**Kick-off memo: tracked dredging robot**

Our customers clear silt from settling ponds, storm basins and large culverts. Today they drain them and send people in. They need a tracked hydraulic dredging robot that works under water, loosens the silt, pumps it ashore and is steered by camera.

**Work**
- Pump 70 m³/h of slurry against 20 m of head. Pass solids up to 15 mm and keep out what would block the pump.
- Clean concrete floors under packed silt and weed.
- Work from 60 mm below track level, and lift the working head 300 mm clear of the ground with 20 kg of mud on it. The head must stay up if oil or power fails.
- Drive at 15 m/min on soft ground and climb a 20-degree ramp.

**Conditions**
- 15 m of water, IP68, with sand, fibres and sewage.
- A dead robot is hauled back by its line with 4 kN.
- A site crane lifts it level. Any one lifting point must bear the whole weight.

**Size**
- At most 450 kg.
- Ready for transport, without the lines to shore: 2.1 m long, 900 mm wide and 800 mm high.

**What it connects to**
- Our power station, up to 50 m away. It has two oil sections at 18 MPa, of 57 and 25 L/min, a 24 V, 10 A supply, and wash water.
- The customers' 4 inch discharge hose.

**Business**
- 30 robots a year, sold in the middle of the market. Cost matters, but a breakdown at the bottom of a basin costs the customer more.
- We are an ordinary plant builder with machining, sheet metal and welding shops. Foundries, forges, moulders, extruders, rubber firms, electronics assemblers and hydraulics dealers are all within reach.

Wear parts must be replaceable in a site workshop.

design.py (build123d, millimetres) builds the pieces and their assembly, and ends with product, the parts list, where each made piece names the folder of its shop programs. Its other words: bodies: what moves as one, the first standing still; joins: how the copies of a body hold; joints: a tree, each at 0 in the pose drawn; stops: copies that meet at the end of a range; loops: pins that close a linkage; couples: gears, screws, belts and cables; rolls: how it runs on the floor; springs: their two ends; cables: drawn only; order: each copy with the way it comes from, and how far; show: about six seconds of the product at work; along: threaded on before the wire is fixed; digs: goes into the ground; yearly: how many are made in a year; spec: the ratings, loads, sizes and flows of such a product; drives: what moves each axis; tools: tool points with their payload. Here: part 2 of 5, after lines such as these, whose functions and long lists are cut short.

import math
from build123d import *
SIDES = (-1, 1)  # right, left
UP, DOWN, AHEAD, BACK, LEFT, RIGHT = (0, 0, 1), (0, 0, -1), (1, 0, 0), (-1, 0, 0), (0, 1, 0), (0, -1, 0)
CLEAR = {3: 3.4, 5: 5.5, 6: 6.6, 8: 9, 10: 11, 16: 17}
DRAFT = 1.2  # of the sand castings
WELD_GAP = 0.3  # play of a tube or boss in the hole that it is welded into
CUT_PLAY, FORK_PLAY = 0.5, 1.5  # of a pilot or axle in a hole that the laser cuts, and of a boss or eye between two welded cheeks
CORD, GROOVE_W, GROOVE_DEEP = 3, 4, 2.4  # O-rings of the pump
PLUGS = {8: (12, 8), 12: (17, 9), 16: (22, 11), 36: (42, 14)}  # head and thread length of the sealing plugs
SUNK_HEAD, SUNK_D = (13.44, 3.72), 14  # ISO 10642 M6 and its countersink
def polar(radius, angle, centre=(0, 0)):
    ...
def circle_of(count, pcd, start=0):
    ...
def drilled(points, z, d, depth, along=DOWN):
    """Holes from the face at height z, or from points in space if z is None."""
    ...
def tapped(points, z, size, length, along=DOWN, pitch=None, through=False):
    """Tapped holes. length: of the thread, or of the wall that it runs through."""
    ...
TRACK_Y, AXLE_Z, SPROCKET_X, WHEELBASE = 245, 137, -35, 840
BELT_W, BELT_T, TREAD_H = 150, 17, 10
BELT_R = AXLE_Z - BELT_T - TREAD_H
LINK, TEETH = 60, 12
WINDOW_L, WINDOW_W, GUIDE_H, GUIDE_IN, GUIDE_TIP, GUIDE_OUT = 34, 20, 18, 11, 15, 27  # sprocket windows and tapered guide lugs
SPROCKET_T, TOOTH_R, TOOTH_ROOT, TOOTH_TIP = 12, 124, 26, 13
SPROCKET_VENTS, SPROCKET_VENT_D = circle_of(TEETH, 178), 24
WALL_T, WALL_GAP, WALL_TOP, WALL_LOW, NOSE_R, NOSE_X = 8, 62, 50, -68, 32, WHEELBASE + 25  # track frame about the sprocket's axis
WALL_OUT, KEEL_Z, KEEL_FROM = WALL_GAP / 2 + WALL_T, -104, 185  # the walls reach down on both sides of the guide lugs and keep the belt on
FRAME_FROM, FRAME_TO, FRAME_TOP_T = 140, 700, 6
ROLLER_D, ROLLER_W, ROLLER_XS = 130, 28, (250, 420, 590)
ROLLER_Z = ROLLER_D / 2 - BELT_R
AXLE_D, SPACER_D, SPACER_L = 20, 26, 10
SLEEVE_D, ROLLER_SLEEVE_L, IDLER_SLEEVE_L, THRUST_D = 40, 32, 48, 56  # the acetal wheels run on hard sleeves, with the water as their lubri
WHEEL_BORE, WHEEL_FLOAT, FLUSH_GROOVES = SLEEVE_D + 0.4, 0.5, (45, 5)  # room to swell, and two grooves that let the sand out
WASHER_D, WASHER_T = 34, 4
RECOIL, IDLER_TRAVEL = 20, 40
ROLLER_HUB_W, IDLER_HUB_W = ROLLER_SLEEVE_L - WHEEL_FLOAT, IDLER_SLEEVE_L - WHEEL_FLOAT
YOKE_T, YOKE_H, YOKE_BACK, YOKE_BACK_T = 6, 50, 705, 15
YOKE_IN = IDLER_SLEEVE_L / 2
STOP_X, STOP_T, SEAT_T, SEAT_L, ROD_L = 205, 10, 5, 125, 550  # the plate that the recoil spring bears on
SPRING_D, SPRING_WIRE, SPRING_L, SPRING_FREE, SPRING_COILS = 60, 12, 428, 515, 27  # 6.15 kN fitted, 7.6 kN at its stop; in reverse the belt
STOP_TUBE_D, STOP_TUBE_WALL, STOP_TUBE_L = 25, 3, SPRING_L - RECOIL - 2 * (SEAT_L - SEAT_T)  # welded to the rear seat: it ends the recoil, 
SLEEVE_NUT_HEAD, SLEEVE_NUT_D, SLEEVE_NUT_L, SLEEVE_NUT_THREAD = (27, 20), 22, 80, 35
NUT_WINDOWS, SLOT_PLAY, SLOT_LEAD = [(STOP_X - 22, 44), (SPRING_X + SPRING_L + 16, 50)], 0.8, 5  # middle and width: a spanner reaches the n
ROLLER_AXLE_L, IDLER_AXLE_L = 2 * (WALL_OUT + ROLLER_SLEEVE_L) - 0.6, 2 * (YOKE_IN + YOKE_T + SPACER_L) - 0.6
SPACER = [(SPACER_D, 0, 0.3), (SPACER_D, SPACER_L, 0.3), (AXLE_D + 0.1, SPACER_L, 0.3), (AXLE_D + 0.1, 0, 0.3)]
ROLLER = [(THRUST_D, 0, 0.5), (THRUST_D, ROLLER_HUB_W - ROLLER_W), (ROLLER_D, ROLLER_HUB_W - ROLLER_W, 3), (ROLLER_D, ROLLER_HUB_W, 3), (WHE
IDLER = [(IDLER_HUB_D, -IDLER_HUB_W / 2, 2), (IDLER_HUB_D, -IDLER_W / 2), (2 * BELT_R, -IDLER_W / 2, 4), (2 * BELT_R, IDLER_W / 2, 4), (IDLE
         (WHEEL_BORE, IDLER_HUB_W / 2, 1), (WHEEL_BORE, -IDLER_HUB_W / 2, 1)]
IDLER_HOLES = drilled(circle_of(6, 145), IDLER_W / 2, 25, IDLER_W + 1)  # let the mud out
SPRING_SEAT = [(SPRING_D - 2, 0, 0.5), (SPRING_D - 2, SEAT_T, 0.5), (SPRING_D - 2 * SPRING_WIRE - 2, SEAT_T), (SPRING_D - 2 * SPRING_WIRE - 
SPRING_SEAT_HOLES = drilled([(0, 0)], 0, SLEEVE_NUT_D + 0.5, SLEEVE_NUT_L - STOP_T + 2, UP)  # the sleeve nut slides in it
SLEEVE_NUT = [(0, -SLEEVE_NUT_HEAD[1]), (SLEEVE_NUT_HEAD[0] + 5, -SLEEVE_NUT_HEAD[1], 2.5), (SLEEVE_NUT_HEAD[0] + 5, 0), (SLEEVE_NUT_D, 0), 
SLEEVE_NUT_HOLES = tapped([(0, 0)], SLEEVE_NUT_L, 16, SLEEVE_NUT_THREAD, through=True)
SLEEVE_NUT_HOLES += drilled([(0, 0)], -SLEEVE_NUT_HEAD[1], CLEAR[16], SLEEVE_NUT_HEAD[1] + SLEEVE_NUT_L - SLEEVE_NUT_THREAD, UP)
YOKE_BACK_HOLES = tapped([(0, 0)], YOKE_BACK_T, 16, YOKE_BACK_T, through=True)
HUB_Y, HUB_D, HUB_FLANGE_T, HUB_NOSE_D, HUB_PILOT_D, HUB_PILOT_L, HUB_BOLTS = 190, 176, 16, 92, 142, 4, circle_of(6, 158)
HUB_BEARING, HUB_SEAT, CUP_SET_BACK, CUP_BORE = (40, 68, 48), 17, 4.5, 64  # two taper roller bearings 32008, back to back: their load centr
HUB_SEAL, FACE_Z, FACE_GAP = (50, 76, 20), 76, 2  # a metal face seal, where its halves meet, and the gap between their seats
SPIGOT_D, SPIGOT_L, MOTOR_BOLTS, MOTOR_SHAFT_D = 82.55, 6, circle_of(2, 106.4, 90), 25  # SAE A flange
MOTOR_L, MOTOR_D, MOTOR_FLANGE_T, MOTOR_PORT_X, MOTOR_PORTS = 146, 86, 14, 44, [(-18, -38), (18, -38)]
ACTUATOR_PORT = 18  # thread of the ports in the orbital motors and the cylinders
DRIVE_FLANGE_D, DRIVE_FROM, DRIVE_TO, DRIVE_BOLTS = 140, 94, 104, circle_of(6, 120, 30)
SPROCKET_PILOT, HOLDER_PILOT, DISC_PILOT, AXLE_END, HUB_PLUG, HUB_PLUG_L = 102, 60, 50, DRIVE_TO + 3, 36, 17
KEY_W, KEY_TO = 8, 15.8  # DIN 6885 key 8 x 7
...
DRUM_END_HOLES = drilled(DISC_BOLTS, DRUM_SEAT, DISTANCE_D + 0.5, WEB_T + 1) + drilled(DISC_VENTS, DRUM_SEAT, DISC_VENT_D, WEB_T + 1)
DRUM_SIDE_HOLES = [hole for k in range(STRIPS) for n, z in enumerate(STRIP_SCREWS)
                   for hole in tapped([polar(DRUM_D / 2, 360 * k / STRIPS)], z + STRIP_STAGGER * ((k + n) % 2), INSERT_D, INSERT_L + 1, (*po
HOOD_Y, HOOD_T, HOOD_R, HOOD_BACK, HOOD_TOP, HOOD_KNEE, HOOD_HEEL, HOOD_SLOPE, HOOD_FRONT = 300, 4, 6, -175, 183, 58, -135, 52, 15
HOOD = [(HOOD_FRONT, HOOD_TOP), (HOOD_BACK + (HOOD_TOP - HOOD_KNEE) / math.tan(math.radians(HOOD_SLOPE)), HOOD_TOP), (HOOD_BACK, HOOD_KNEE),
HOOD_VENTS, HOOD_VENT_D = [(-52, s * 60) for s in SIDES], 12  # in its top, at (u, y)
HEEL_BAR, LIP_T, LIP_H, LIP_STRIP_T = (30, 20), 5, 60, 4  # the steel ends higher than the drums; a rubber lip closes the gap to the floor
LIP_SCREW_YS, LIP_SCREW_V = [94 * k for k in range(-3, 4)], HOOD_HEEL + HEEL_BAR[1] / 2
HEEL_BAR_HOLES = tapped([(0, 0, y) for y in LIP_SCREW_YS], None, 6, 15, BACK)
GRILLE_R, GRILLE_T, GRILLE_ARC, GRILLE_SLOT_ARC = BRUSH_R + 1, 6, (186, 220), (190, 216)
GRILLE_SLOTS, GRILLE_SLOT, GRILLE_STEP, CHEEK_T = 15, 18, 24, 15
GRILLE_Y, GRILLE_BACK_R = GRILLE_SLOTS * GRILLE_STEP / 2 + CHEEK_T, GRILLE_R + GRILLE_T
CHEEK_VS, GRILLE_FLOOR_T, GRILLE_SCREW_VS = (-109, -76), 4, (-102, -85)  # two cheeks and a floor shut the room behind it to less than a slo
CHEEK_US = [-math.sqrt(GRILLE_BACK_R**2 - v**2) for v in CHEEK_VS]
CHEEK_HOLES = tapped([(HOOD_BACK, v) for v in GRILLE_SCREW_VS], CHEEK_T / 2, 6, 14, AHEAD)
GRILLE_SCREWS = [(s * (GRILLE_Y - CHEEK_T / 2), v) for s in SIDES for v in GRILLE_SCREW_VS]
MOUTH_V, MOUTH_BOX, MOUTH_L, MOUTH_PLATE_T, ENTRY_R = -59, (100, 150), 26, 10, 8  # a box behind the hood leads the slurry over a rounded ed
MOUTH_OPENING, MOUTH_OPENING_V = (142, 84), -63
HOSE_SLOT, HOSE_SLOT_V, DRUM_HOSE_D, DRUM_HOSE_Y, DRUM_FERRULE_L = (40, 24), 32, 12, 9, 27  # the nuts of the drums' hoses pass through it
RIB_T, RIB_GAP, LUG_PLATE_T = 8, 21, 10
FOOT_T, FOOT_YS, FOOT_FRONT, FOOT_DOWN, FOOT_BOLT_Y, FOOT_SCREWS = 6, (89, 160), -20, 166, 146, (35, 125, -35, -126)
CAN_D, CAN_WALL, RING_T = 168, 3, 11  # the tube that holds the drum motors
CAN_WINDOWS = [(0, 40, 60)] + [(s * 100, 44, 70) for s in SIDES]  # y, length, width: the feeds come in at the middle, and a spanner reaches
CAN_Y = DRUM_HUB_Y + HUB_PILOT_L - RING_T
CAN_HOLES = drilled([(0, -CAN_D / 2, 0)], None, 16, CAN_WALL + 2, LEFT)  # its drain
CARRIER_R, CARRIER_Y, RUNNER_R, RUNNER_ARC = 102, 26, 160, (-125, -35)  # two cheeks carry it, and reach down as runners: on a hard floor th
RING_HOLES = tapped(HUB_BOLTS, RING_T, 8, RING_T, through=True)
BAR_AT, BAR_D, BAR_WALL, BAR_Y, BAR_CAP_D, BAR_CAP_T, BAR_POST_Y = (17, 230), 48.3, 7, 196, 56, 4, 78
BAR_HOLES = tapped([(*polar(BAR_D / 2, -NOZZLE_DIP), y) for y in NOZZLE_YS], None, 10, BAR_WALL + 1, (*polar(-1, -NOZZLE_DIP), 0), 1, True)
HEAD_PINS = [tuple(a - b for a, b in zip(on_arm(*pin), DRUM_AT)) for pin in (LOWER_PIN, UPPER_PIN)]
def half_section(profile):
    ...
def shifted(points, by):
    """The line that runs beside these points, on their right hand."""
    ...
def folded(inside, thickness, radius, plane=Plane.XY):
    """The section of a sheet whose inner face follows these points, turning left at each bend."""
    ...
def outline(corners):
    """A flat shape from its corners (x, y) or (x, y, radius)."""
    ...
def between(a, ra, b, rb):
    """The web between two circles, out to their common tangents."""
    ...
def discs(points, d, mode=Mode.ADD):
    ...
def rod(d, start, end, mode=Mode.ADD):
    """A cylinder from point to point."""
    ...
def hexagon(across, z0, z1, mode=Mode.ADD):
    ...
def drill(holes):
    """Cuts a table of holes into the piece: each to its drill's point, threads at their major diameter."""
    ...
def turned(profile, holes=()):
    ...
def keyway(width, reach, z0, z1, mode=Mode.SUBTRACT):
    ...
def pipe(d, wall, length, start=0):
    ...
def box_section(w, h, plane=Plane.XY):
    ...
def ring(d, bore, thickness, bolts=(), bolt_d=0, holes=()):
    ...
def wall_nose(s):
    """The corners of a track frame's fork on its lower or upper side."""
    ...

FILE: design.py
def wall_cuts():
    """The roller axles' holes, and the idler's slot with its lead-in."""
    discs([(x, ROLLER_Z) for x in ROLLER_XS], AXLE_D + CUT_PLAY, Mode.SUBTRACT)
    with Locations((WHEELBASE - IDLER_TRAVEL + SLOT_PLAY / 2 + 50, 0)):
        SlotCenterToCenter(100, SPACER_D + SLOT_PLAY, mode=Mode.SUBTRACT)
    flare = (SPACER_D + SLOT_PLAY) / 2 + SLOT_LEAD
    add(outline([(NOSE_X - flare, 0), (NOSE_X, -flare), (NOSE_X, flare)]), mode=Mode.SUBTRACT)


def make_inner_wall():
    top = DECK_Z - AXLE_Z + 5
    with BuildPart() as piece:
        with BuildSketch():
            Circle(top + 2)
            add(outline([(0, -top - 2), (KEEL_FROM, KEEL_Z, 60), *wall_nose(-1), (NOSE_X, NOSE_R, 10), (FRAME_TO + 10, WALL_TOP + 8, 40), (625, top, 20), (480, top, 20), (450, WALL_TOP + 8, 15),
                         (270, WALL_TOP + 8, 15), (240, top, 20), (0, top + 2)]))
            Circle((HUB_NOSE_D + CUT_PLAY) / 2, mode=Mode.SUBTRACT)
            discs(MOTOR_BOLTS, 19, Mode.SUBTRACT)  # room for the tips of the motor's bolts
            wall_cuts()
        extrude(amount=WALL_T)
        drill(INNER_WALL_HOLES)
    return piece.part


def make_outer_wall():
    with BuildPart() as piece:
        with BuildSketch():
            add(outline([(FRAME_FROM, WALL_LOW, 20), (KEEL_FROM, KEEL_Z, 40), *wall_nose(-1), *wall_nose(1), (FRAME_FROM, WALL_TOP, 8)]))
            wall_cuts()
            for x, width in NUT_WINDOWS:
                with Locations((x, 0)):
                    RectangleRounded(width, 56, 10, mode=Mode.SUBTRACT)
        extrude(amount=WALL_T)
    return piece.part


def make_frame_top():
    with BuildPart() as piece:
        with BuildSketch():
            Rectangle(FRAME_TO - FRAME_FROM - 20, WALL_GAP)
        extrude(amount=FRAME_TOP_T)
    return piece.part


def make_spring_stop():
    with BuildPart() as piece:
        with BuildSketch():
            Rectangle(WALL_GAP, 2 * (WALL_TOP - FRAME_TOP_T))
            Circle((SLEEVE_NUT_D + 2 * CUT_PLAY) / 2, mode=Mode.SUBTRACT)
        extrude(amount=STOP_T)
    return piece.part


def make_hub_housing():
    return turned(HUB_HOUSING, HUB_HOUSING_HOLES)


def make_hub_axle():
    with BuildPart() as piece:
        revolve(half_section(HUB_AXLE), Axis.Z)
        rod(HUB_PLUG, (0, 0, AXLE_END - HUB_PLUG_L), (0, 0, AXLE_END), Mode.SUBTRACT)
        drill(HUB_AXLE_HOLES)
        keyway(KEY_W, KEY_TO, 0, AXLE_END)
    return piece.part


def make_seal_holder():
    return turned(SEAL_HOLDER, SEAL_HOLDER_HOLES)


def make_clamp_ring():
    return turned(CLAMP_RING)


def make_sprocket():
    with BuildPart() as piece:
        with BuildSketch():
            Circle(BELT_R)
            with PolarLocations(0, TEETH):
                add(outline([(BELT_R - 5, -TOOTH_ROOT / 2), (TOOTH_R, -TOOTH_TIP / 2, 4), (TOOTH_R, TOOTH_TIP / 2, 4), (BELT_R - 5, TOOTH_ROOT / 2)]))
            Circle((SPROCKET_PILOT + CUT_PLAY) / 2, mode=Mode.SUBTRACT)
            discs(SPROCKET_VENTS, SPROCKET_VENT_D, Mode.SUBTRACT)
        extrude(amount=SPROCKET_T)
        drill(SPROCKET_HOLES)
    return piece.part


def axle_profile(length, stock=0):
    d, edge = AXLE_D - 0.01 + stock, 1 + stock / 2
    return [(0, -length / 2), (d, -length / 2, edge), (d, length / 2, edge), (0, length / 2)]


def axle_holes(length):
    return tapped([(0, 0)], length / 2, 8, 15) + tapped([(0, 0)], -length / 2, 8, 15, UP)


def make_roller_axle():
    return turned(axle_profile(ROLLER_AXLE_L), axle_holes(ROLLER_AXLE_L))


def make_idler_axle():
    return turned(axle_profile(IDLER_AXLE_L), axle_holes(IDLER_AXLE_L))


def make_spacer():
    return turned(SPACER)


def make_end_washer():
    return ring(WASHER_D, CLEAR[8], WASHER_T)


def make_thrust_washer():
    return ring(THRUST_D, CLEAR[8], WASHER_T)


def sleeve_profile(length, stock=0):
    d, edge = SLEEVE_D + stock, 0.5 + stock / 2
    return [(d, 0, edge), (d, length, edge), (AXLE_D + 0.15, length, 0.5), (AXLE_D + 0.15, 0, 0.5)]


def make_roller_sleeve():
    return turned(sleeve_profile(ROLLER_SLEEVE_L))


def make_idler_sleeve():
    return turned(sleeve_profile(IDLER_SLEEVE_L))


def wheel(profile, holes=()):
    with BuildPart() as piece:
        add(turned(profile, holes))
        Box(*FLUSH_GROOVES, 2 * IDLER_HUB_W, mode=Mode.SUBTRACT)
    return piece.part


def make_roller():
    return wheel(ROLLER)


def make_idler():
    return wheel(IDLER, IDLER_HOLES)


def make_yoke_leg():
    with BuildPart() as piece:
        with BuildSketch():
            Circle(YOKE_H / 2)
            Rectangle(WHEELBASE - YOKE_BACK, YOKE_H, align=(Align.MAX, Align.CENTER))
            Circle((AXLE_D + CUT_PLAY) / 2, mode=Mode.SUBTRACT)
        extrude(amount=YOKE_T)
    return piece.part


def make_yoke_back():
    with BuildPart() as piece:
        with BuildSketch():
            Rectangle(2 * YOKE_IN, YOKE_H)
        extrude(amount=YOKE_BACK_T)
        drill(YOKE_BACK_HOLES)
    return piece.part


def make_spring_seat():
    return turned(SPRING_SEAT, SPRING_SEAT_HOLES)


def make_stop_tube():
    return pipe(STOP_TUBE_D, STOP_TUBE_WALL, STOP_TUBE_L)


def make_sleeve_nut():
    with BuildPart() as piece:
        revolve(half_section(SLEEVE_NUT), Axis.Z)
        hexagon(SLEEVE_NUT_HEAD[0], -SLEEVE_NUT_HEAD[1], SLEEVE_NUT_L, Mode.INTERSECT)
        drill(SLEEVE_NUT_HOLES)
    return piece.part


def make_recoil_spring():
    return pipe(SPRING_D, SPRING_WIRE, SPRING_L)


def make_belt():
    """The sprocket's axis is z; the windows stand where its teeth do."""
    straight = round(WHEELBASE / LINK)
    run = [Location((LINK * k, 0, 0), (0, 0, 90)) for k in range(straight)] + [Location((WHEELBASE, 0, 0), (0, 0, 90 - 360 * k / TEETH)) for k in range(TEETH // 2)]
    links = run + [Location((WHEELBASE, 0, 0), (0, 0, 180)) * place for place in run]
    bars = [place * (Pos(0, -LINK / 2) if k % len(run) < straight else Rot(0, 0, -180 / TEETH)) for k, place in enumerate(links)]
    back = BELT_R + BELT_T
    with BuildPart(mode=Mode.PRIVATE) as tread:
        with BuildSketch(Plane.XZ):
            add(outline([(back - 2, -BELT_W / 2 + 5), (back + TREAD_H, -BELT_W / 2 + 26), (back + TREAD_H, BELT_W / 2 - 26), (back - 2, BELT_W / 2 - 5)]))
        extrude(amount=12, both=True)
    with BuildPart(mode=Mode.PRIVATE) as guides:
        with BuildSketch(Plane.XY.offset(GUIDE_IN), Plane.XY.offset(-GUIDE_OUT)):
            add(outline([(BELT_R + 1, -14), (BELT_R + 1, 14), (BELT_R - GUIDE_H, 6), (BELT_R - GUIDE_H, -6)]))
        extrude(amount=GUIDE_OUT - GUIDE_IN)
        with BuildSketch(Plane.XZ):
            add(outline([(BELT_R, -GUIDE_IN), (BELT_R, GUIDE_IN), (BELT_R - GUIDE_H, GUIDE_TIP), (BELT_R - GUIDE_H, -GUIDE_TIP)]))
        extrude(amount=LINK, both=True, mode=Mode.SUBTRACT)
    with BuildPart() as piece:
        with BuildSketch():
            with Locations((WHEELBASE / 2, 0)):
                SlotCenterToCenter(WHEELBASE, 2 * back)
                SlotCenterToCenter(WHEELBASE, 2 * BELT_R, mode=Mode.SUBTRACT)
        extrude(amount=BELT_W / 2, both=True)
        with Locations(*[place * Pos(BELT_R + BELT_T / 2, 0) for place in links]):
            Box(BELT_T + 10, WINDOW_L, WINDOW_W, mode=Mode.SUBTRACT)
        with Locations(*bars):
            add([tread.part, guides.part])
    return piece.part


# ---- Valve box
def make_box_shell():
    inner, heel = BOX_Y - BOX_T, BOX_T + BOX_R
    with BuildPart() as piece:
        extrude(folded([(-inner, BOX_H), (-inner, BOX_T), (inner, BOX_T), (inner, BOX_H)], BOX_T, BOX_R, Plane.YZ.offset(BOX_INSET)), BOX_L)
        with BuildSketch(Plane.XZ):
            add(outline([(bow_x(BOX_Z + heel), 0), (2 * BOX_L, 0), (2 * BOX_L, BOX_H), (bow_x(RIM_Z), BOX_H), (bow_x(BOX_Z + heel), heel)]))
        extrude(amount=BOX_Y, both=True, mode=Mode.SUBTRACT)
        for x, y in BOX_BOLTS:
            rod(CLEAR[10], (x, y, 0), (x, y, BOX_T), Mode.SUBTRACT)
        drill(SHELL_HOLES)
    return piece.part


def rear_wall_blank():
    """Its outer face lies at z = 0."""
    inner, floor = BOX_Y - BOX_T, BOX_Z + BOX_T
    with BuildPart(mode=Mode.PRIVATE) as blank:
        with BuildSketch():
            add(outline([(-inner, floor, BOX_R), (inner, floor, BOX_R), (inner, RIM_Z), (-inner, RIM_Z)]))
            discs(TRACK_PORTS, 16.4, Mode.SUBTRACT)
            discs([PRESSURE_PORT], 18.4, Mode.SUBTRACT)
            discs([RETURN_PORT], 22.4, Mode.SUBTRACT)
        extrude(amount=BOX_T)
    return blank.part


def make_rear_wall():
    with BuildPart() as piece:
        add(rear_wall_blank())
        for y, z in LAMP_GLANDS:
            rod(GLAND_SEAT[0], (y, z, 0), (y, z, GLAND_SEAT[1]), Mode.SUBTRACT)
        drill(REAR_WALL_HOLES)
    return piece.part


def make_bow_plate():
    inner = BOX_Y - BOX_T
    with BuildPart() as piece:
        with BuildSketch():
            add(outline([(-inner, 0, BOX_R + 1.3), (inner, 0, BOX_R + 1.3), (inner, BOW_L), (-inner, BOW_L)]))
            discs([(y, BOW_L - down) for y, down in BOW_PORTS], 16.4, Mode.SUBTRACT)
        extrude(amount=BOX_T)
    return piece.part


def seal_line(wider=0):
    """The middle of the lid seal's groove, or a line beside it."""
    with BuildSketch(mode=Mode.PRIVATE) as line:
        with Locations((BOX_L / 2, 0)):
            RectangleRounded(BOX_L - 2 * (SEAL_INSET - wider), 2 * (LID_Y - SEAL_INSET + wider), SEAL_R + wider)
    return line.sketch.face()


def make_rim():
    with BuildPart() as piece:
        with BuildSketch():
            with Locations((BOX_L / 2, 0)):
                RectangleRounded(BOX_L, 2 * LID_Y, 6)
            add(seal_line(SEAL_INSET - RIM_W), mode=Mode.SUBTRACT)
        extrude(amount=RIM_T)
        with BuildSketch(Plane.XY.offset(RIM_T)):
            add(seal_line(SEAL_W / 2))
            add(seal_line(-SEAL_W / 2), mode=Mode.SUBTRACT)
        extrude(amount=-SEAL_DEEP, mode=Mode.SUBTRACT)
        drill(RIM_HOLES)
    return piece.part


def make_lid():
    with BuildPart() as piece:
        with BuildSketch():
            with Locations((BOX_L / 2, 0)):
                RectangleRounded(BOX_L, 2 * LID_Y, 6)
            discs(LID_BOLTS, CLEAR[8], Mode.SUBTRACT)
        extrude(amount=LID_T)
    return piece.part


def make_lid_seal():
    path = seal_line().outer_wire()
    with BuildPart() as piece:
        with BuildSketch(Plane(path @ 0, z_dir=path % 0)):
            Circle(SEAL_CORD / 2)
        sweep(path=path)
    return piece.part


def make_lifting_lug():
    eye = (0, LUG_EYE_Z - LUG_FOOT_Z)
    with BuildPart() as piece:
        with BuildSketch():
            SlotCenterPoint((0, eye[1] / 2), eye, LUG_W)
            discs([eye], EYE_HOLE, Mode.SUBTRACT)
        extrude(amount=LUG_T)
    return piece.part


def make_lug_pad():
    with BuildPart() as piece:
        with BuildSketch():
            Circle(LUG_PAD_D / 2)
        extrude(amount=LUG_PAD_T)
    return piece.part


def make_side_plate():
    with BuildPart() as piece:
        with BuildSketch():
            RectangleRounded(*SIDE_PLATE[:2], 6)
        extrude(amount=SIDE_PLATE[2])
    return piece.part


def make_floor_rail():
    with BuildPart() as piece:
        Box(*RAIL, align=(Align.CENTER, Align.CENTER, Align.MIN))
        drill(RAIL_HOLES)
    return piece.part


def bracket(low, high, eye=None):
    """About the arm's pivot; its back lies on the box's front between two heights."""
    back = [(bow_x(z) - PIVOT[0], z - PIVOT[1]) for z in (low, high)]
    crest = [polar(26, 48, BRACKET_EAR), polar(23, -27, eye), polar(23, -135, eye)] if eye else [polar(26, 100, BRACKET_EAR)]
    with BuildPart() as piece:
        with BuildSketch():
            Circle(36)
            discs([BRACKET_EAR], 52)
            add(outline([back[0], polar(36, -122), polar(36, 40), (-14, 62, 20), BRACKET_EAR, *crest, back[1]]))
            if eye:
                discs([eye], 46)
                discs([eye], EYE_HOLE, Mode.SUBTRACT)
        extrude(amount=BRACKET_T)
        drill(BRACKET_HOLES)
    return piece.part


def make_arm_bracket():
    return bracket(302, 408)


def make_inner_bracket():
    # it carries the cylinder's pull from the floor to the rim, past the bow plate, and has the front lifting eye
    return bracket(BOX_Z + 12, RIM_Z - 2, (FRONT_EYE[0] - PIVOT[0], FRONT_EYE[1] - PIVOT[1]))


def make_lamp_pad():
    with BuildPart() as piece:
        with BuildSketch():
            RectangleRounded(*LAMP_PAD[:2], 6)
        extrude(amount=LAMP_PAD[2])
        drill(LAMP_PAD_HOLES)
    return piece.part


def make_lamp_leg():
    half, top = LAMP_W / 2, LAMP_PIVOT + LAMP_LEG_W / 2
    with BuildPart() as piece:
        extrude(folded([(LAMP_LEG_TOE, LAMP_LEG_T), (half, LAMP_LEG_T), (half, top)], LAMP_LEG_T, LAMP_LEG_T + 1, Plane.YZ), LAMP_LEG_W / 2, both=True)
        with BuildSketch(Plane.XZ):
            SlotCenterToCenter(2 * LAMP_PIVOT, LAMP_LEG_W, 90)
            discs([(0, LAMP_PIVOT)], CLEAR[6], Mode.SUBTRACT)
        extrude(amount=LAMP_W, both=True, mode=Mode.INTERSECT)
        for x, y in LAMP_BOLTS:
            rod(CLEAR[6], (x, y, 0), (x, y, LAMP_LEG_T), Mode.SUBTRACT)
    return piece.part


def make_valve_tray():
    with BuildPart() as piece:
        with BuildSketch():
            with Locations((sum(TRAY_XS) / 2, 0)):
                RectangleRounded(TRAY_XS[1] - TRAY_XS[0], 2 * TRAY_Y, 10)
            discs(TRAY_BOLTS + [(BLOCK_X + x, y) for x, y in BLOCK_FEET], CLEAR[8], Mode.SUBTRACT)
        extrude(amount=TRAY_T)
        drill(TRAY_HOLES)
    return piece.part


def make_manifold():
    with BuildPart() as piece:
        Box(BLOCK_L, BLOCK_W, BLOCK_H, align=(Align.CENTER, Align.CENTER, Align.MIN))
        for holes in (MANIFOLD_FACE, MANIFOLD_FEET, MANIFOLD_SIDES, MANIFOLD_DEEP):
            drill(holes)
    return piece.part


def make_electronics_tray():
    with BuildPart() as piece:
        with BuildSketch():
            RectangleRounded(BLOCK_L, BRIDGE_W, 6)
            discs(PILLARS, CLEAR[5], Mode.SUBTRACT)
            discs(BOARD_HOLES, 4.2, Mode.SUBTRACT)  # for self-clinching standoffs
        extrude(amount=BRIDGE_T)
    return piece.part


def make_driver_board():
    with BuildPart() as piece:
        with BuildSketch():
            Rectangle(*BOARD[:2])
            discs(BOARD_HOLES, 3.2, Mode.SUBTRACT)
        extrude(amount=BOARD[2])
    return piece.part


# ---- Pump
def crossing(a, ra, b, rb):
    """Where two circles cross, on the left of the way from a to b."""
    span = math.dist(a, b)
    return polar(ra, math.degrees(math.atan2(b[1] - a[1], b[0] - a[0]) + math.acos((ra * ra + span * span - rb * rb) / (2 * ra * span))), a)


def scroll(inset=0):
    """The volute's round-edged spiral of tangent arcs, or the room that lies so far inside it."""
    first, second, third = SPIRAL
    centres = [(SPIRAL_START, 0), (SPIRAL_START + first - second, 0), (SPIRAL_START + first - second, third - second)]
    left, level = centres[2][0] - third, centres[2][1]
    reach = OUTLET[0] - left - OUTLET_R
    last = OUTLET_R + (reach * reach + (OUTLET[1] - level) ** 2) / (2 * reach)
    centres += [(left + last, level), OUTLET, crossing(OUTLET, OUTLET_R + CUTWATER_R, centres[0], first + CUTWATER_R)]
    radii = [first - inset, second - inset, third - inset, last - inset, OUTLET_R - inset, -CUTWATER_R - inset]
    joints = [Vector(centres[k - 1]) + (Vector(centres[k]) - Vector(centres[k - 1])) * (radii[k - 1] / (radii[k - 1] - radii[k])) for k in range(6)]
    with BuildPart(mode=Mode.PRIVATE) as body:
        with BuildSketch(Plane.XY.offset(VOLUTE_Z)):
            with BuildLine():
                for k in range(6):
                    way = (joints[k] - Vector(centres[k])) * radii[k]
                    TangentArc(joints[k], joints[(k + 1) % 6], tangent=(way.Y, -way.X))
            make_face()
        extrude(amount=VOLUTE_H / 2 - inset, dir=UP, both=True)
        fillet(body.edges().filter_by(Plane.XY), VOLUTE_H / 2 - inset - 1)
    return body.part

def boss(d, centre, z):
    """A boss of the volute, with draft from the parting to its face at z."""
    high = abs(z - VOLUTE_Z)
    return Solid.make_cone(d / 2, d / 2 - high * math.tan(math.radians(DRAFT)), high, Plane((*centre, VOLUTE_Z), z_dir=UP if z > VOLUTE_Z else DOWN))


def volute_body(stock=0):
    """The outside of the casting, with stock on the faces that are machined."""
    with BuildPart(mode=Mode.PRIVATE) as body:
        add(scroll())
        for d, z, blend in ((CROWN_D + 3, VOLUTE_TOP + stock, 6), (FOOT_D, VOLUTE_FOOT - stock, 3)):
            add(boss(d, (0, 0), z))
            fillet(body.edges(Select.NEW), blend)
        with BuildSketch(Plane.XY.offset(VOLUTE_Z)) as outlet:
            discs([OUTLET], 2 * OUTLET_R - 2)
            discs([(OUTLET[0] + x, OUTLET[1] + y) for x, y in OUTLET_BOLTS], 23)
            fillet([v for v in outlet.vertices() if abs(math.dist((v.X, v.Y), OUTLET) - OUTLET_R + 1) < 0.01], 14)
        extrude(amount=OUTLET_TOP + stock - VOLUTE_Z, taper=DRAFT)
    return body.part


def volute_room(stock=0, prints=1):
    """The waterway, with stock in the bores, running out past each mouth by prints."""
    with BuildPart(mode=Mode.PRIVATE) as room:
        add(scroll(VOLUTE_WALL))
        rod(FOOT_D - 1, (0, 0, VOLUTE_FOOT), (0, 0, CHAMBER[0]), Mode.SUBTRACT)
        rod(CROWN_D, (0, 0, CHAMBER[1]), (0, 0, VOLUTE_TOP), Mode.SUBTRACT)
        rod(FOOT_BORE - 2 * stock, (0, 0, VOLUTE_FOOT - prints), (0, 0, VOLUTE_Z))
        rod(CROWN_BORE - 2 * stock, (0, 0, VOLUTE_Z), (0, 0, VOLUTE_TOP + prints))
        rod(OUTLET_BORE, (*OUTLET, VOLUTE_Z), (*OUTLET, OUTLET_TOP + prints))
    return room.part


def make_volute():
    with BuildPart() as piece:
        add(volute_body())
        add(volute_room(), mode=Mode.SUBTRACT)
        for d, z, way in ((FOOT_BORE, VOLUTE_FOOT, UP), (CROWN_BORE, VOLUTE_TOP, DOWN)):
            add(Solid.make_cone(d / 2 + 1, d / 2 - 1, 2, Plane((0, 0, z), z_dir=way)), mode=Mode.SUBTRACT)  # lead-ins for the O-rings
        drill(VOLUTE_TOP_HOLES + VOLUTE_FOOT_HOLES)
    return piece.part


def make_suction_cover():
    return turned(SUCTION_COVER, SUCTION_COVER_HOLES)


def make_wear_liner():
    return ring(FOOT_BORE - 1, EYE_D, LINER_T, holes=LINER_HOLES)


def inlet_plate(thickness):
    with BuildPart() as piece:
        with BuildSketch():
            RectangleRounded(INLET_FLANGE_W, INLET_FLANGE_W, 11)
            Circle(EYE_D / 2, mode=Mode.SUBTRACT)
            discs(INLET_BOLTS, CLEAR[8], Mode.SUBTRACT)
        extrude(amount=thickness)
    return piece.part


def make_inlet_flange():
    return inlet_plate(DECK_T)


def make_inlet_gasket():
    return inlet_plate(GASKET_T)


def impeller_body(stock=0):
    """It turns clockwise, seen from above. Hub and vanes have draft from the shroud."""
    draft = math.tan(math.radians(DRAFT))
    with BuildPart(mode=Mode.PRIVATE) as body:
        revolve(half_section([(0, IMPELLER_HUB_Z - stock), (IMPELLER_HUB_D - 2 * draft * (SHROUD_Z - IMPELLER_HUB_Z + stock), IMPELLER_HUB_Z - stock), (IMPELLER_HUB_D, SHROUD_Z),
                              (IMPELLER_D + 2 * stock, SHROUD_Z), (IMPELLER_D + 1.7 * stock, IMPELLER_TOP + stock), (0, IMPELLER_TOP + stock)]), Axis.Z)
        for k in range(VANES):
            path = Edge.make_three_point_arc(*[polar(r, a + 360 * k / VANES) for r, a in VANE_PATH])
            for z in (SHROUD_Z, VANE_Z - stock):
                with BuildSketch(Plane.XY.offset(z)):
                    SlotArc(path, VANE_T - 2 * draft * (SHROUD_Z - z))
            loft()
        roots = [edge for edge in body.edges().filter_by(Plane.XY).filter_by_position(Axis.Z, SHROUD_Z, SHROUD_Z) if edge.length < math.pi * IMPELLER_D - 1]
        fillet(roots, 2.5)
    return body.part


def make_impeller():
    with BuildPart() as piece:
        add(impeller_body())
        rod(STUB_D, (0, 0, VANE_Z), (0, 0, IMPELLER_TOP), Mode.SUBTRACT)
        add(Solid.make_cone(STUB_D / 2 + 0.6, STUB_D / 2, 0.6, Plane((0, 0, IMPELLER_TOP), z_dir=DOWN)), mode=Mode.SUBTRACT)
        keyway(PUMP_KEY, PUMP_KEY_TO, VANE_Z, IMPELLER_TOP)
    return piece.part


def make_seal_plate():
    return turned(SEAL_PLATE, SEAL_PLATE_HOLES)


def square_flange(stock=0):
    """The head of the neck; its underside is a cone, which draws from the sand."""
    under, inner = NECK_TOP - SQUARE_T, NECK_D / 2 - 0.5
    with BuildPart(mode=Mode.PRIVATE) as flange:
        with BuildSketch(Plane.XY.offset(NECK_Z)):
            RectangleRounded(SQUARE, SQUARE, SQUARE_R, rotation=PUMP_TURN)
        extrude(amount=NECK_TOP - NECK_Z + stock)
        with BuildSketch(Plane.XZ):
            add(outline([(inner, under - 20), (inner + 1.2, under - 6, 4), (0.75 * SQUARE, under), (0.75 * SQUARE, NECK_TOP + stock), (inner, NECK_TOP + stock)]))
        revolve(axis=Axis.Z, mode=Mode.INTERSECT)
    return flange.part


def make_neck():
    with BuildPart() as piece:
        revolve(half_section(NECK), Axis.Z)
        add(square_flange())
        with Locations(DRAIN_AT):
            Box(CROWN_D, 10, 2 * NECK_FLANGE_T, align=(Align.CENTER, Align.MIN, Align.CENTER), mode=Mode.SUBTRACT)
        drill(NECK_FOOT_HOLES + NECK_TOP_HOLES + NECK_DRAIN_HOLES)
    return piece.part


def make_pump_shaft():
    with BuildPart() as piece:
        revolve(half_section(PUMP_SHAFT), Axis.Z)
        drill(PUMP_SHAFT_HOLES)
        with BuildSketch(Plane.YZ.offset(STUB_D / 2 - KEY_DEEP)):
            with Locations(*[(0, z) for z in KEY_ZS]):
                SlotOverall(KEY_L, PUMP_KEY, 90)
        extrude(amount=PUMP_KEY, mode=Mode.SUBTRACT)
    return piece.part


def make_bearing_sleeve():
    return turned(BEARING_SLEEVE)


def make_coupling():
    with BuildPart() as piece:
        revolve(half_section(COUPLING), Axis.Z)
        keyway(PUMP_KEY, PUMP_KEY_TO, 0, COUPLING_L)
    return piece.part


def make_motor_housing():
    with BuildPart() as piece:
        revolve(half_section(MOTOR_HOUSING), Axis.Z)
        with BuildSketch(Plane.XY.offset(NECK_TOP)):
            Circle(SQUARE)
            RectangleRounded(SQUARE, SQUARE, SQUARE_R, mode=Mode.SUBTRACT)
        extrude(amount=HOUSING_FOOT_T, mode=Mode.SUBTRACT)
        for seat, size in HOUSING_PLUG_SEATS:
            rod(PLUGS[size][0] + SPOT_MARGIN, seat.origin, seat.origin + seat.z_dir * 10, Mode.SUBTRACT)
        drill(HOUSING_FOOT_HOLES + HOUSING_TOP_HOLES + HOUSING_PLUG_HOLES)
    return piece.part


def make_outlet_flange():
    with BuildPart() as piece:
        with BuildSketch():
            Circle(OUTLET_FLANGE_D / 2)
            add(outline([(-OUTLET_FLANGE_D / 3, 0), (OUTLET_FLANGE_D / 3, 0), (EAR[0] / 2, EAR[1], 10), (-EAR[0] / 2, EAR[1], 10)]))
            Circle(OUTLET_BORE / 2, mode=Mode.SUBTRACT)
        extrude(amount=OUTLET_FLANGE_T)
        drill(OUTLET_FLANGE_HOLES)
    return piece.part


def make_outlet_gasket():
    return ring(OUTLET_FLANGE_D - 2, OUTLET_BORE, GASKET_T, OUTLET_BOLTS, CLEAR[8])


def make_hose_tail():
    return turned(HOSE_TAIL)


# ---- Arm
def make_arm_beam():
    with BuildPart() as piece:
        extrude(box_section(ARM_H, ARM_W, Plane.YZ.offset(ARM_FROM)), ARM_TO - ARM_FROM)
        rod(BOSS_D + WELD_GAP, (0, 0, -ARM_W), (0, 0, ARM_W), Mode.SUBTRACT)
        drill(ARM_BEAM_HOLES)
    return piece.part


def make_pivot_boss():
    return turned(PIVOT_BOSS)


def make_pivot_bush():
    return turned(PIVOT_BUSH)


def post(top):
    """A cheek at the arm's nose: an ear for the cylinder's rod, and a toe for the head."""
    rear = ARM_TO - CROSS
    shoulder = [(rear - 6, ARM_H / 2 + 8, 6), (rear - 6, top, 8), (ARM_TO + 4, top, 8)] if top > ARM_H else [(rear - 14, top), (ARM_TO + 4, top, 8)]
    with BuildPart() as piece:
        with BuildSketch():
            discs([ROD_PIN], 48)
            discs([LOWER_PIN], 60)
            add(outline([polar(24, 180, ROD_PIN), (ROD_PIN[0] - 24, -20, 12), (rear, -20, 20), (rear + 30, -88, 30), polar(30, -90, LOWER_PIN), polar(30, 70, LOWER_PIN), (ARM_TO + 4, -14, 20),
                         *shoulder[::-1], polar(24, 0, ROD_PIN)]))
        extrude(amount=POST_T)
        drill(POST_HOLES)
    return piece.part


def make_outer_post():
    return post(ARM_H / 2 + CROSS + 4)


def make_inner_post():
    return post(ARM_H / 2)


def make_cross_member():
    with BuildPart() as piece:
        extrude(box_section(CROSS, CROSS), ARM_Y + ARM_W / 2, both=True)
        drill(CROSS_MEMBER_HOLES)
    return piece.part


def make_top_lug():
    reach = UPPER_PIN[0] - ARM_TO
    with BuildPart() as piece:
        with BuildSketch():
            Circle(24)
            add(outline([(-reach, -32), polar(24, -80), polar(24, 80), (-reach, 32)]))
        extrude(amount=POST_T)
        drill(TOP_LUG_HOLES)
    return piece.part


def make_pin():
    return turned(PIN, PIN_HOLES)


# ---- Head
HOOD_OUT, FOOT_OUT = shifted(HOOD, HOOD_T), shifted(HOOD, HOOD_T + FOOT_T)


def on_hood(line, up):
    """The point so far up the hood's slope from its knee, or down its back, on a line that follows the hood."""
    return polar(abs(up), HOOD_SLOPE if up > 0 else -90, line[2])


FOOT_SEATS = [(on_hood(HOOD_OUT, up), polar(1, HOOD_SLOPE + 90 if up > 0 else 180)) for up in FOOT_SCREWS] + [((FOOT_FRONT - 18, HOOD_TOP + HOOD_T), (0, 1))]
MITRE = Location((0, 0, MOUTH_L), (0, MOUTH_ANGLE, 0))
HOOD_HOLES = [hole for (p, n) in FOOT_SEATS for s in SIDES for hole in drilled([p], s * FOOT_BOLT_Y, CLEAR[8], HOOD_T + 1, (-n[0], -n[1], 0))]


def make_hood():
    with BuildPart() as piece:
        extrude(folded(HOOD, HOOD_T, HOOD_R), HOOD_Y, both=True)
        with BuildSketch(Plane((HOOD_BACK, 0, 0), UP, BACK)):
            with Locations((0, MOUTH_OPENING_V)):
                RectangleRounded(*MOUTH_OPENING, 6)
            discs([(y, LIP_SCREW_V) for y in LIP_SCREW_YS] + GRILLE_SCREWS, CLEAR[6])
            with Locations((0, HOSE_SLOT_V)):
                SlotOverall(*HOSE_SLOT)
        extrude(amount=HOOD_T, mode=Mode.SUBTRACT)
        for u, y in HOOD_VENTS:
            rod(HOOD_VENT_D, (u, HOOD_TOP, y), (u, HOOD_TOP + HOOD_T, y), Mode.SUBTRACT)
        drill(HOOD_HOLES)
    return piece.part


def make_heel_bar():
    """About the line of the lip's screws, on the hood's outer face."""
    with BuildPart() as piece:
        Box(*HEEL_BAR, 2 * HOOD_Y, align=(Align.MAX, Align.CENTER, Align.CENTER))
        drill(HEEL_BAR_HOLES)
    return piece.part


def lip_sheet(height, thickness):
    """About the line of its screws."""
    with BuildPart() as piece:
        with BuildSketch():
            with Locations((0, (HEEL_BAR[1] - height) / 2)):
                RectangleRounded(2 * HOOD_Y, height, 4)
            discs([(y, 0) for y in LIP_SCREW_YS], CLEAR[6], Mode.SUBTRACT)
        extrude(amount=thickness)
    return piece.part


def make_lip():
    return lip_sheet(LIP_H, LIP_T)


def make_lip_strip():
    return lip_sheet(HEEL_BAR[1], LIP_STRIP_T)


def rib_foot(s):
    with BuildPart() as piece:
        section = folded([(FOOT_FRONT, HOOD_TOP + HOOD_T), *HOOD_OUT[1:3], on_hood(HOOD_OUT, -FOOT_DOWN)], FOOT_T, HOOD_R + HOOD_T, Plane.XY.offset(s * FOOT_YS[0]))
        extrude(section, FOOT_YS[1] - FOOT_YS[0], dir=(0, 0, s))
        for p, n in FOOT_SEATS:
            rod(CLEAR[8], (*p, s * FOOT_BOLT_Y), (p[0] + n[0] * FOOT_T, p[1] + n[1] * FOOT_T, s * FOOT_BOLT_Y), Mode.SUBTRACT)
    return piece.part


def make_right_rib_foot():
    return rib_foot(1)


def make_left_rib_foot():
    return rib_foot(-1)


def make_hood_rib():
    pin, top, low = HEAD_PINS[0], polar(-6, HOOD_SLOPE, FOOT_OUT[1]), on_hood(FOOT_OUT, 4 - FOOT_DOWN)
    with BuildPart() as piece:
        with BuildSketch():
            discs([pin], 60)
            add(outline([low, FOOT_OUT[2], top, (*polar(16, HOOD_SLOPE + 90, top), 6), (-214, 68, 80), polar(30, 165, pin), polar(30, -115, pin)]))
            discs([pin], BOSS_D + WELD_GAP, Mode.SUBTRACT)
        extrude(amount=RIB_T)
    return piece.part


def make_hood_lug():
    pin = HEAD_PINS[1]
    with BuildPart() as piece:
        with BuildSketch():
            discs([pin], 58)
            add(outline([on_hood(HOOD_OUT, 8), on_hood(HOOD_OUT, 78), polar(29, 80, pin), polar(29, -135, pin)]))
            discs([pin], BOSS_D + WELD_GAP, Mode.SUBTRACT)
        extrude(amount=LUG_PLATE_T)
    return piece.part


def make_head_boss():
    return turned(HEAD_BOSS)


def make_carrier():
    heel, toe = (polar(RUNNER_R, angle) for angle in RUNNER_ARC)
    with BuildPart() as piece:
        with BuildSketch():
            with BuildLine():
                Polyline(toe, polar(CARRIER_R, 20), (0, 0), polar(CARRIER_R, 185), heel)
                RadiusArc(heel, toe, -RUNNER_R)
            make_face()
            for corner in (heel, toe):
                fillet(vertices().sort_by_distance((*corner, 0))[0], 20)
            Circle(CARRIER_R)
            add(outline([polar(CARRIER_R, -125), polar(CARRIER_R, 40), (-10, HOOD_TOP), (*HOOD[1], 15), (*HOOD[2], 15), (HOOD_BACK, -12)]))
            Circle((CAN_D + WELD_GAP) / 2, mode=Mode.SUBTRACT)
            discs([polar(130, 135)], 50, Mode.SUBTRACT)
        extrude(amount=RIB_T)
    return piece.part


def make_motor_can():
    with BuildPart() as piece:
        add(pipe(CAN_D, CAN_WALL, 2 * CAN_Y, -CAN_Y))
        with BuildSketch(Plane.YZ):
            for y, length, width in CAN_WINDOWS:
                with Locations((0, y)):
                    RectangleRounded(width, length, 10)
        extrude(amount=-CAN_D, mode=Mode.SUBTRACT)
        drill(CAN_HOLES)
    return piece.part


def make_can_ring():
    return turned([(HUB_D, 0), (HUB_D, RING_T), (HUB_PILOT_D, RING_T, 0.5), (HUB_PILOT_D, 0)], RING_HOLES)


def make_drum():
    return turned(DRUM, DRUM_END_HOLES + DRUM_SIDE_HOLES)


def make_drum_disc():
    with BuildPart() as piece:
        with BuildSketch():
            Circle((DRUM_MOUTH - CUT_PLAY) / 2)
            Circle((DISC_PILOT + CUT_PLAY) / 2, mode=Mode.SUBTRACT)
            discs(DRIVE_BOLTS, CLEAR[8], Mode.SUBTRACT)
            discs(DISC_VENTS, DISC_VENT_D, Mode.SUBTRACT)
        extrude(amount=DISC_T)
        drill(DISC_HOLES)
    return piece.part


def make_distance_sleeve():
    return turned(DISTANCE_SLEEVE)


def make_backing_ring():
    return ring(*BACKING_RING, holes=BACKING_RING_HOLES)


def make_grille():
    """About the drums' axis."""
    with BuildPart() as piece:
        for (start, end), width, count, mode in ((GRILLE_ARC, 2 * GRILLE_Y, 1, Mode.ADD), (GRILLE_SLOT_ARC, GRILLE_SLOT, GRILLE_SLOTS, Mode.SUBTRACT)):
            with BuildSketch(Plane.XZ.rotated((0, 0, start))):
                with Locations((GRILLE_R + GRILLE_T / 2, 0)), GridLocations(0, GRILLE_STEP, 1, count):
                    Rectangle(GRILLE_T, width)
            revolve(axis=Axis.Z, revolution_arc=end - start, mode=mode)
    return piece.part


def make_grille_cheek():
    low, high = zip(CHEEK_US, CHEEK_VS)
    with BuildPart() as piece:
        with BuildSketch():
            with BuildLine():
                Polyline(high, (HOOD_BACK, high[1]), (HOOD_BACK, low[1]), low)
                RadiusArc(low, high, GRILLE_BACK_R)
            make_face()
        extrude(amount=CHEEK_T, dir=UP)
        drill(CHEEK_HOLES)
    return piece.part


def make_grille_floor():
    with BuildPart() as piece:
        with BuildSketch():
            Rectangle(CHEEK_US[0] - HOOD_BACK, 2 * GRILLE_Y, align=(Align.MIN, Align.CENTER))
        extrude(amount=GRILLE_FLOOR_T)
    return piece.part


def make_mouth_box():
    """It stands on the hood along z; its mitre looks up, toward x."""
    with BuildPart() as piece:
        extrude(box_section(*MOUTH_BOX), 2 * MOUTH_L)
        split(bisect_by=Plane(MITRE), keep=Keep.BOTTOM)
    return piece.part


def mouth_plate_blank():
    """It lies on half of the box's wall, and leaves a corner for the weld."""
    with BuildPart(mode=Mode.PRIVATE) as blank:
        with BuildSketch():
            RectangleRounded(MOUTH_BOX[0] / math.cos(math.radians(MOUTH_ANGLE)) - TUBE_WALL, MOUTH_BOX[1] - TUBE_WALL, TUBE_WALL)
            Circle(EYE_D / 2, mode=Mode.SUBTRACT)
        extrude(amount=MOUTH_PLATE_T)
    return blank.part


def make_mouth_plate():
    with BuildPart() as piece:
        add(mouth_plate_blank())
        fillet(piece.faces().sort_by(Axis.Z)[0].inner_wires()[0].edges(), ENTRY_R)
    return piece.part


def make_suction_stub():
    return turned(SUCTION_STUB)


def make_spray_bar():
    with BuildPart() as piece:
        add(pipe(BAR_D, BAR_WALL, 2 * BAR_Y, -BAR_Y))
        drill(BAR_HOLES)
    return piece.part


def make_bar_cap():
    with BuildPart() as piece:
        with BuildSketch():
            Circle(BAR_CAP_D / 2)
        extrude(amount=BAR_CAP_T)
    return piece.part


def make_bar_post():
    foot = HOOD_TOP + HOOD_T
    with BuildPart() as piece:
        with BuildSketch():
            add(outline([(-48, foot), (-12, foot), polar(BAR_D / 2 - 4, -75, BAR_AT), polar(BAR_D / 2 - 4, 165, BAR_AT)]))
            discs([BAR_AT], BAR_D, Mode.SUBTRACT)
        extrude(amount=LUG_PLATE_T)
    return piece.part


# ---- Bought parts, to their catalogue sizes
CAP_HEAD, HEX_HEAD, NUT = {3: 5.5, 5: 8.5, 6: 10, 8: 13, 10: 16, 12: 18}, {6: (10, 4), 8: (13, 5.3), 10: (16, 6.4)}, {8: (13, 6.8, 2.4), 16: (24, 14.8, 4.8)}
CAP_KEY = {3: 2.5, 5: 4, 6: 5, 8: 6, 10: 8, 12: 10}
PORT_THREAD, UNION_L, ELBOW_UP, ELBOW_L, ADAPTER_L, HOSE_END_L, DRAIN_END_L = 11, 60, 23, 52, 24, 55, 60
TEE_UP, TEE_L, TEE_OUT, BANJO_UP, BANJO_L, CUFF_ON, CUFF_L, NIPPLE_L, NOZZLE_THREAD = 20, 44, 22, 10, 35, 50, 60, 35, 7
SOCKET_NOSE, PLUG_L, CONNECTOR_D, CONNECTOR_L, CONNECTOR_AT = (8, 20), 62, 20, 90, (240, 118)


def cap_screw(size, length):
    with BuildPart() as piece:
        revolve(half_section([(0, -length), (size, -length, 0.4), (size, 0), (CAP_HEAD[size], 0), (CAP_HEAD[size], size, size / 10), (0, size)]), Axis.Z)
        hexagon(CAP_KEY[size], 0.45 * size, size, Mode.SUBTRACT)
    return piece.part


def hex_bolt(size, length):
    with BuildPart() as piece:
        hexagon(HEX_HEAD[size][0], 0, HEX_HEAD[size][1])
        revolve(half_section([(0, -length), (size, -length, 0.6), (size, 0), (0, 0)]), Axis.Z)
    return piece.part


def sunk_screw(length):
    """ISO 10642 M6, about its top face."""
    with BuildPart() as piece:
        revolve(half_section([(0, -length), (6, -length, 0.6), (6, -SUNK_HEAD[1]), (SUNK_HEAD[0], 0), (0, 0)]), Axis.Z)
        hexagon(4, -2.6, 0, Mode.SUBTRACT)
    return piece.part


def make_dowel():
    return turned([(0, 0), (DOWEL_D, 0, 1), (DOWEL_D, DOWEL_L, 1), (0, DOWEL_L)])


def make_pillar():
    with BuildPart() as piece:
        hexagon(8, 0, PILLAR_H)
        rod(5, (0, 0, -8), (0, 0, 0))
        rod(5, (0, 0, PILLAR_H - 12), (0, 0, PILLAR_H), Mode.SUBTRACT)
    return piece.part


def make_button_screw():
    """ISO 7380 M8 x 20; the bristles pass its low head."""
    with BuildPart() as piece:
        with BuildSketch(Plane.XZ):
            with BuildLine():
                Polyline((2.9, 4.4), (0, 4.4), (0, -20), (3.4, -20), (4, -19.4), (4, 0), (7, 0), (7, 0.7))
                RadiusArc((7, 0.7), (2.9, 4.4), -5.5)
            make_face()
        revolve(axis=Axis.Z)
        hexagon(5, 1.6, 4.4, Mode.SUBTRACT)
    return piece.part


def make_grommet():
    """Split, so that it is laid round both hoses."""
    with BuildPart() as piece:
        for wider, z, height in ((1.5, -2, 2), (0, 0, HOOD_T), (6, HOOD_T, 3)):
            with BuildSketch(Plane.XY.offset(z)):
                SlotOverall(HOSE_SLOT[0] + wider, HOSE_SLOT[1] + wider)
                discs([(s * DRUM_HOSE_Y, 0) for s in SIDES], DRUM_HOSE_D + 0.5, Mode.SUBTRACT)
            extrude(amount=height)
    return piece.part


def nut(size, across, height):
    with BuildPart() as piece:
        hexagon(across, 0, height)
        rod(size, (0, 0, 0), (0, 0, height), Mode.SUBTRACT)
    return piece.part


def nylon_nut(size):
    across, height, collar = NUT[size]
    with BuildPart() as piece:
        add(nut(size, across, height))
        revolve(half_section([(size, height), (0.94 * across, height), (0.8 * across, height + collar), (size, height + collar)]), Axis.Z)
    return piece.part


def tube_nut(size):
    """ISO 8434-1 series L, with its cutting ring; it is screwed on toward -z."""
    bore = PIPE_D[size] + 0.2
    with BuildPart() as piece:
        hexagon({16: 19, 18: 22, 22: 27}[size], 0, TUBE_NUT_L)
        revolve(half_section([(0, 0), (size, 0), (size, TUBE_NUT_ON + 0.5), (bore, TUBE_NUT_ON + 2), (bore, TUBE_NUT_L), (0, TUBE_NUT_L)]), Axis.Z, mode=Mode.SUBTRACT)
    return piece.part


def twin_clamp(d, second_d=None):
    """Both halves, shut, with the cover plate; the hoses run along x. The seat at +y may be smaller."""
    (width, length, height), centres, size = CLAMPS[d]
    with BuildPart() as piece:
        Box(width, length, height + CLAMP_COVER_T, align=(Align.CENTER, Align.CENTER, Align.MIN))
        for s, bore in zip(SIDES, (d, second_d or d)):
            rod(bore, (-width, s * centres / 2, height / 2), (width, s * centres / 2, height / 2), Mode.SUBTRACT)
        rod(CLEAR[size], (0, 0, 0), (0, 0, height + CLAMP_COVER_T), Mode.SUBTRACT)
    return piece.part


def make_reducer():
    """From the large hose's ferrule along z: its swivel nut, the reducing body, and the small hose's nut and ferrule."""
    with BuildPart() as piece:
        rod(FERRULE_D, (0, 0, 0), (0, 0, FERRULE_L))
        rod(22, (0, 0, FERRULE_L), (0, 0, REDUCER_L))
        for across, start, end in ((36, 3, 19), (32, 21, 28), (27, 30, 43)):
            hexagon(across, FERRULE_L + start, FERRULE_L + end)
        rod(25, (0, 0, FERRULE_L + 45), (0, 0, REDUCER_L))
        revolve(half_section([(0, 0), (15, 0), (15, FERRULE_L + 21), (10, FERRULE_L + 28), (10, REDUCER_L), (0, REDUCER_L)]), Axis.Z, mode=Mode.SUBTRACT)
    return piece.part


def make_shackle():
    """About its pin, from the inner face of its upper eye; the bow points to -x."""
    half = (SHACKLE_JAW + SHACKLE_D) / 2
    middle, crown = -SHACKLE_JAW / 2, SHACKLE_JAW / 2 - SHACKLE_D / 2 - SHACKLE_L
    with BuildPart() as piece:
        with BuildSketch(Plane.YZ.offset(crown)):
            discs([(0, middle + half)], SHACKLE_D - 1)
        revolve(axis=Axis((crown, 0, middle), RIGHT), revolution_arc=180)
        for s, bore in zip(SIDES, (SHACKLE_D + 0.5, SHACKLE_D)):
            z = middle + s * half
            rod(SHACKLE_D - 1, (crown, 0, z), (0, 0, z))
            rod(2 * SHACKLE_D, (0, 0, z - SHACKLE_D / 2), (0, 0, z + SHACKLE_D / 2))
            rod(bore, (0, 0, z - SHACKLE_D), (0, 0, z + SHACKLE_D), Mode.SUBTRACT)
    return piece.part


def make_shackle_pin():
    """It bears with its collar at z = 0; a wire through its head secures it."""
    with BuildPart() as piece:
        add(stud(SHACKLE_D, SHACKLE_JAW + 2 * SHACKLE_D))
        rod(1.5 * SHACKLE_D, (0, 0, 0), (0, 0, 3))
        rod(1.5 * SHACKLE_D, (0, -3, 10), (0, 3, 10))
        rod(5, (0, -3, 12), (0, 3, 12), Mode.SUBTRACT)
    return piece.part


def stud(size, length):
    return turned([(0, -length), (size, -length, 0.6), (size, 0), (0, 0)])


def o_ring(bore, cord=CORD):
    with BuildPart() as piece:
        Torus((bore + cord) / 2, cord / 2)
    return piece.part


def race_d(bore, outside):
    return bore + 0.32 * (outside - bore)


def inner_ring(bore, outside, width):
    return turned([(race_d(bore, outside), 0), (race_d(bore, outside), width), (bore, width, 0.8), (bore, 0, 0.8)])


def outer_ring(bore, outside, width):
    """With its balls and seals, which lie back from the faces."""
    race, rim = race_d(bore, outside) + 0.2, outside - 0.26 * (outside - bore)
    return turned([(outside, 0, 0.8), (outside, width, 0.8), (rim, width), (rim, width - 0.5), (race, width - 0.5), (race, 0.5), (rim, 0.5), (rim, 0)])

def lock_nut(size, outside, height):
    """DIN 981, with four slots; it bears with its face at z = 0."""
    with BuildPart() as piece:
        revolve(half_section([(size + 9, 0), (outside, 2), (outside, height), (size, height), (size, 0)]), Axis.Z)
        with PolarLocations(outside / 2, 4):
            Box(5, 6, 3 * height, mode=Mode.SUBTRACT)
    return piece.part


def make_hub_cups():
    """Both cups and the spacer between them."""
    bore, outside, width = HUB_BEARING
    race = race_d(bore, outside) + 0.2
    return turned([(outside, CUP_SET_BACK, 0.3), (outside, width - CUP_SET_BACK, 0.3), (race, width - CUP_SET_BACK), (race, CUP_SET_BACK)])


def make_hub_seal():
    """One of the two like halves: a lapped ring in its rubber mount."""
    bore, outside, width = HUB_SEAL
    mount, face = (width - FACE_GAP) / 2, width / 2 - 0.02
    return turned([(outside + 0.06, 0, 0.8), (outside + 0.06, mount), (bore + 14, mount), (bore + 14, face), (bore + 6, face), (bore, face - 2), (bore, 2), (bore + 16, 2), (bore + 16, 0)])


def make_orbital_motor():
    with BuildPart() as piece:
        with BuildSketch():
            Circle(48)
            discs(MOTOR_BOLTS, 25)
            add([between((0, 0), 48, bolt, 12.5) for bolt in MOTOR_BOLTS])
            discs(MOTOR_BOLTS, 13.5, Mode.SUBTRACT)
        extrude(amount=-MOTOR_FLANGE_T)
        revolve(half_section([(0, -MOTOR_L + 6), (MOTOR_D, -MOTOR_L + 6, 3), (MOTOR_D, -126), (MOTOR_D + 2, -126), (MOTOR_D + 2, -92), (MOTOR_D - 6, -92), (MOTOR_D - 6, 0),
                              (SPIGOT_D - 0.05, 0), (SPIGOT_D - 0.05, SPIGOT_L, 0.5), (0, SPIGOT_L)]), Axis.Z)
        with Locations((MOTOR_PORT_X - 12, 0, MOTOR_PORTS[0][1])):
            Box(24, 64, 36)
        for x, y in circle_of(7, 66):
            rod(12, (x, y, -MOTOR_L), (x, y, -MOTOR_L + 6))
        rod(MOTOR_SHAFT_D + 0.1, (0, 0, -60), (0, 0, SPIGOT_L), Mode.SUBTRACT)
        rod(45.1, (0, 0, -60), (0, 0, -10), Mode.SUBTRACT)
        for y, z in MOTOR_PORTS:
            rod(ACTUATOR_PORT, (MOTOR_PORT_X, y, z), (MOTOR_PORT_X - 14, y, z), Mode.SUBTRACT)
    return piece.part


def make_orbital_shaft():
    with BuildPart() as piece:
        revolve(half_section([(0, -59.9), (45, -59.9), (45, -10.1), (MOTOR_SHAFT_D - 0.03, -10.1), (MOTOR_SHAFT_D - 0.03, 54, 1), (0, 54)]), Axis.Z)
        keyway(KEY_W - 0.02, KEY_TO - 0.3, 18, 50, Mode.ADD)
    return piece.part


def make_pump_motor():
    block, top, pilot = HOUSING_TOP + PUMP_MOTOR_FLANGE_T, HOUSING_TOP + PUMP_MOTOR_FLANGE_T + PORT_BLOCK[2], HOUSING_TOP - PUMP_MOTOR_PILOT
    with BuildPart() as piece:
        with Locations((0, 0, block)):
            Box(*PORT_BLOCK, align=(Align.CENTER, Align.CENTER, Align.MIN))
        fillet(piece.edges().filter_by(Axis.Z), 8)
        revolve(half_section([(0, 560), (PUMP_MOTOR_D, 560, 2), (PUMP_MOTOR_D, pilot), (HOUSING_BORE - 0.1, pilot, 1), (HOUSING_BORE - 0.1, HOUSING_TOP), (HOUSING_DS[1], HOUSING_TOP),
                              (HOUSING_DS[1], block, 1), (44, block), (44, top + 11, 3), (0, top + 11)]), Axis.Z)
        for s in SIDES:
            rod(8, (s * 12, -PORT_BLOCK[1] / 2, block), (s * 12, -PORT_BLOCK[1] / 2, top - 10))  # ribs
        for x, y in circle_of(4, 72, 45):
            rod(18, (x, y, top), (x, y, top + 2))
            rod(14, (x, y, top + 2), (x, y, top + 9))
            with BuildSketch(Plane.XY.offset(top + 9)):
                with Locations((x, y)):
                    RegularPolygon(3.5, 6, major_radius=False)
            extrude(amount=-5, mode=Mode.SUBTRACT)
        drill(drilled(PUMP_MOTOR_BOLTS, block, CLEAR[6], PUMP_MOTOR_FLANGE_T + 1))
        rod(26.1, (0, 0, 560), (0, 0, 600), Mode.SUBTRACT)
        rod(40.1, (0, 0, 570), (0, 0, 600), Mode.SUBTRACT)  # its own bearing holds its shaft
        for size, at, way in PUMP_MOTOR_PORTS:
            rod(size, at, Vector(at) - Vector(way) * 14, Mode.SUBTRACT)
    return piece.part


def make_pump_motor_shaft():
    collar = JOURNAL_TOP + 2 + COUPLING_L + COUPLING_PLAY
    with BuildPart() as piece:
        revolve(half_section([(0, SHAFT_TOP + 3), (STUB_D - 0.03, SHAFT_TOP + 3, 1), (STUB_D - 0.03, collar), (26, collar), (26, 570.1), (40, 570.1), (40, 599.9), (0, 599.9)]), Axis.Z)
        keyway(PUMP_KEY - 0.02, PUMP_KEY_TO - 0.3, SHAFT_TOP + 5, collar - 2, Mode.ADD)
    return piece.part


def make_key():
    with BuildPart() as piece:
        with BuildSketch(Plane.YZ):
            SlotOverall(KEY_L - 0.04, PUMP_KEY - 0.02, 90)
        extrude(amount=PUMP_KEY)
    return piece.part


def make_seal_cartridge():
    return turned([(SEAL_BODY_D - 0.05, CHAMBER[1] + 2, 1), (SEAL_BODY_D - 0.05, SEAL_Z), (76, SEAL_Z, 0.5), (76, SEAL_Z + 4), (36.1, SEAL_Z + 4), (36.1, CHAMBER[1] + 2)])


def make_seal_sleeve():
    # the impeller's screw clamps it between the impeller and the shaft's shoulder, and so it is driven
    return turned([(36, IMPELLER_TOP, 0.5), (36, SEAL_Z + 10, 0.5), (30, SEAL_Z + 10), (30, SLEEVE_TOP, 0.3), (SEAL_SHAFT_D, SLEEVE_TOP, 0.3), (SEAL_SHAFT_D, IMPELLER_TOP, 0.5)])


def pipe_bend(d, wall, radius, angle):
    """It starts at the origin along z and turns toward x."""
    with BuildPart() as piece:
        with BuildSketch():
            Circle(d / 2)
            Circle(d / 2 - wall, mode=Mode.SUBTRACT)
        revolve(axis=Axis((radius, 0, 0), LEFT), revolution_arc=angle)
    return piece.part
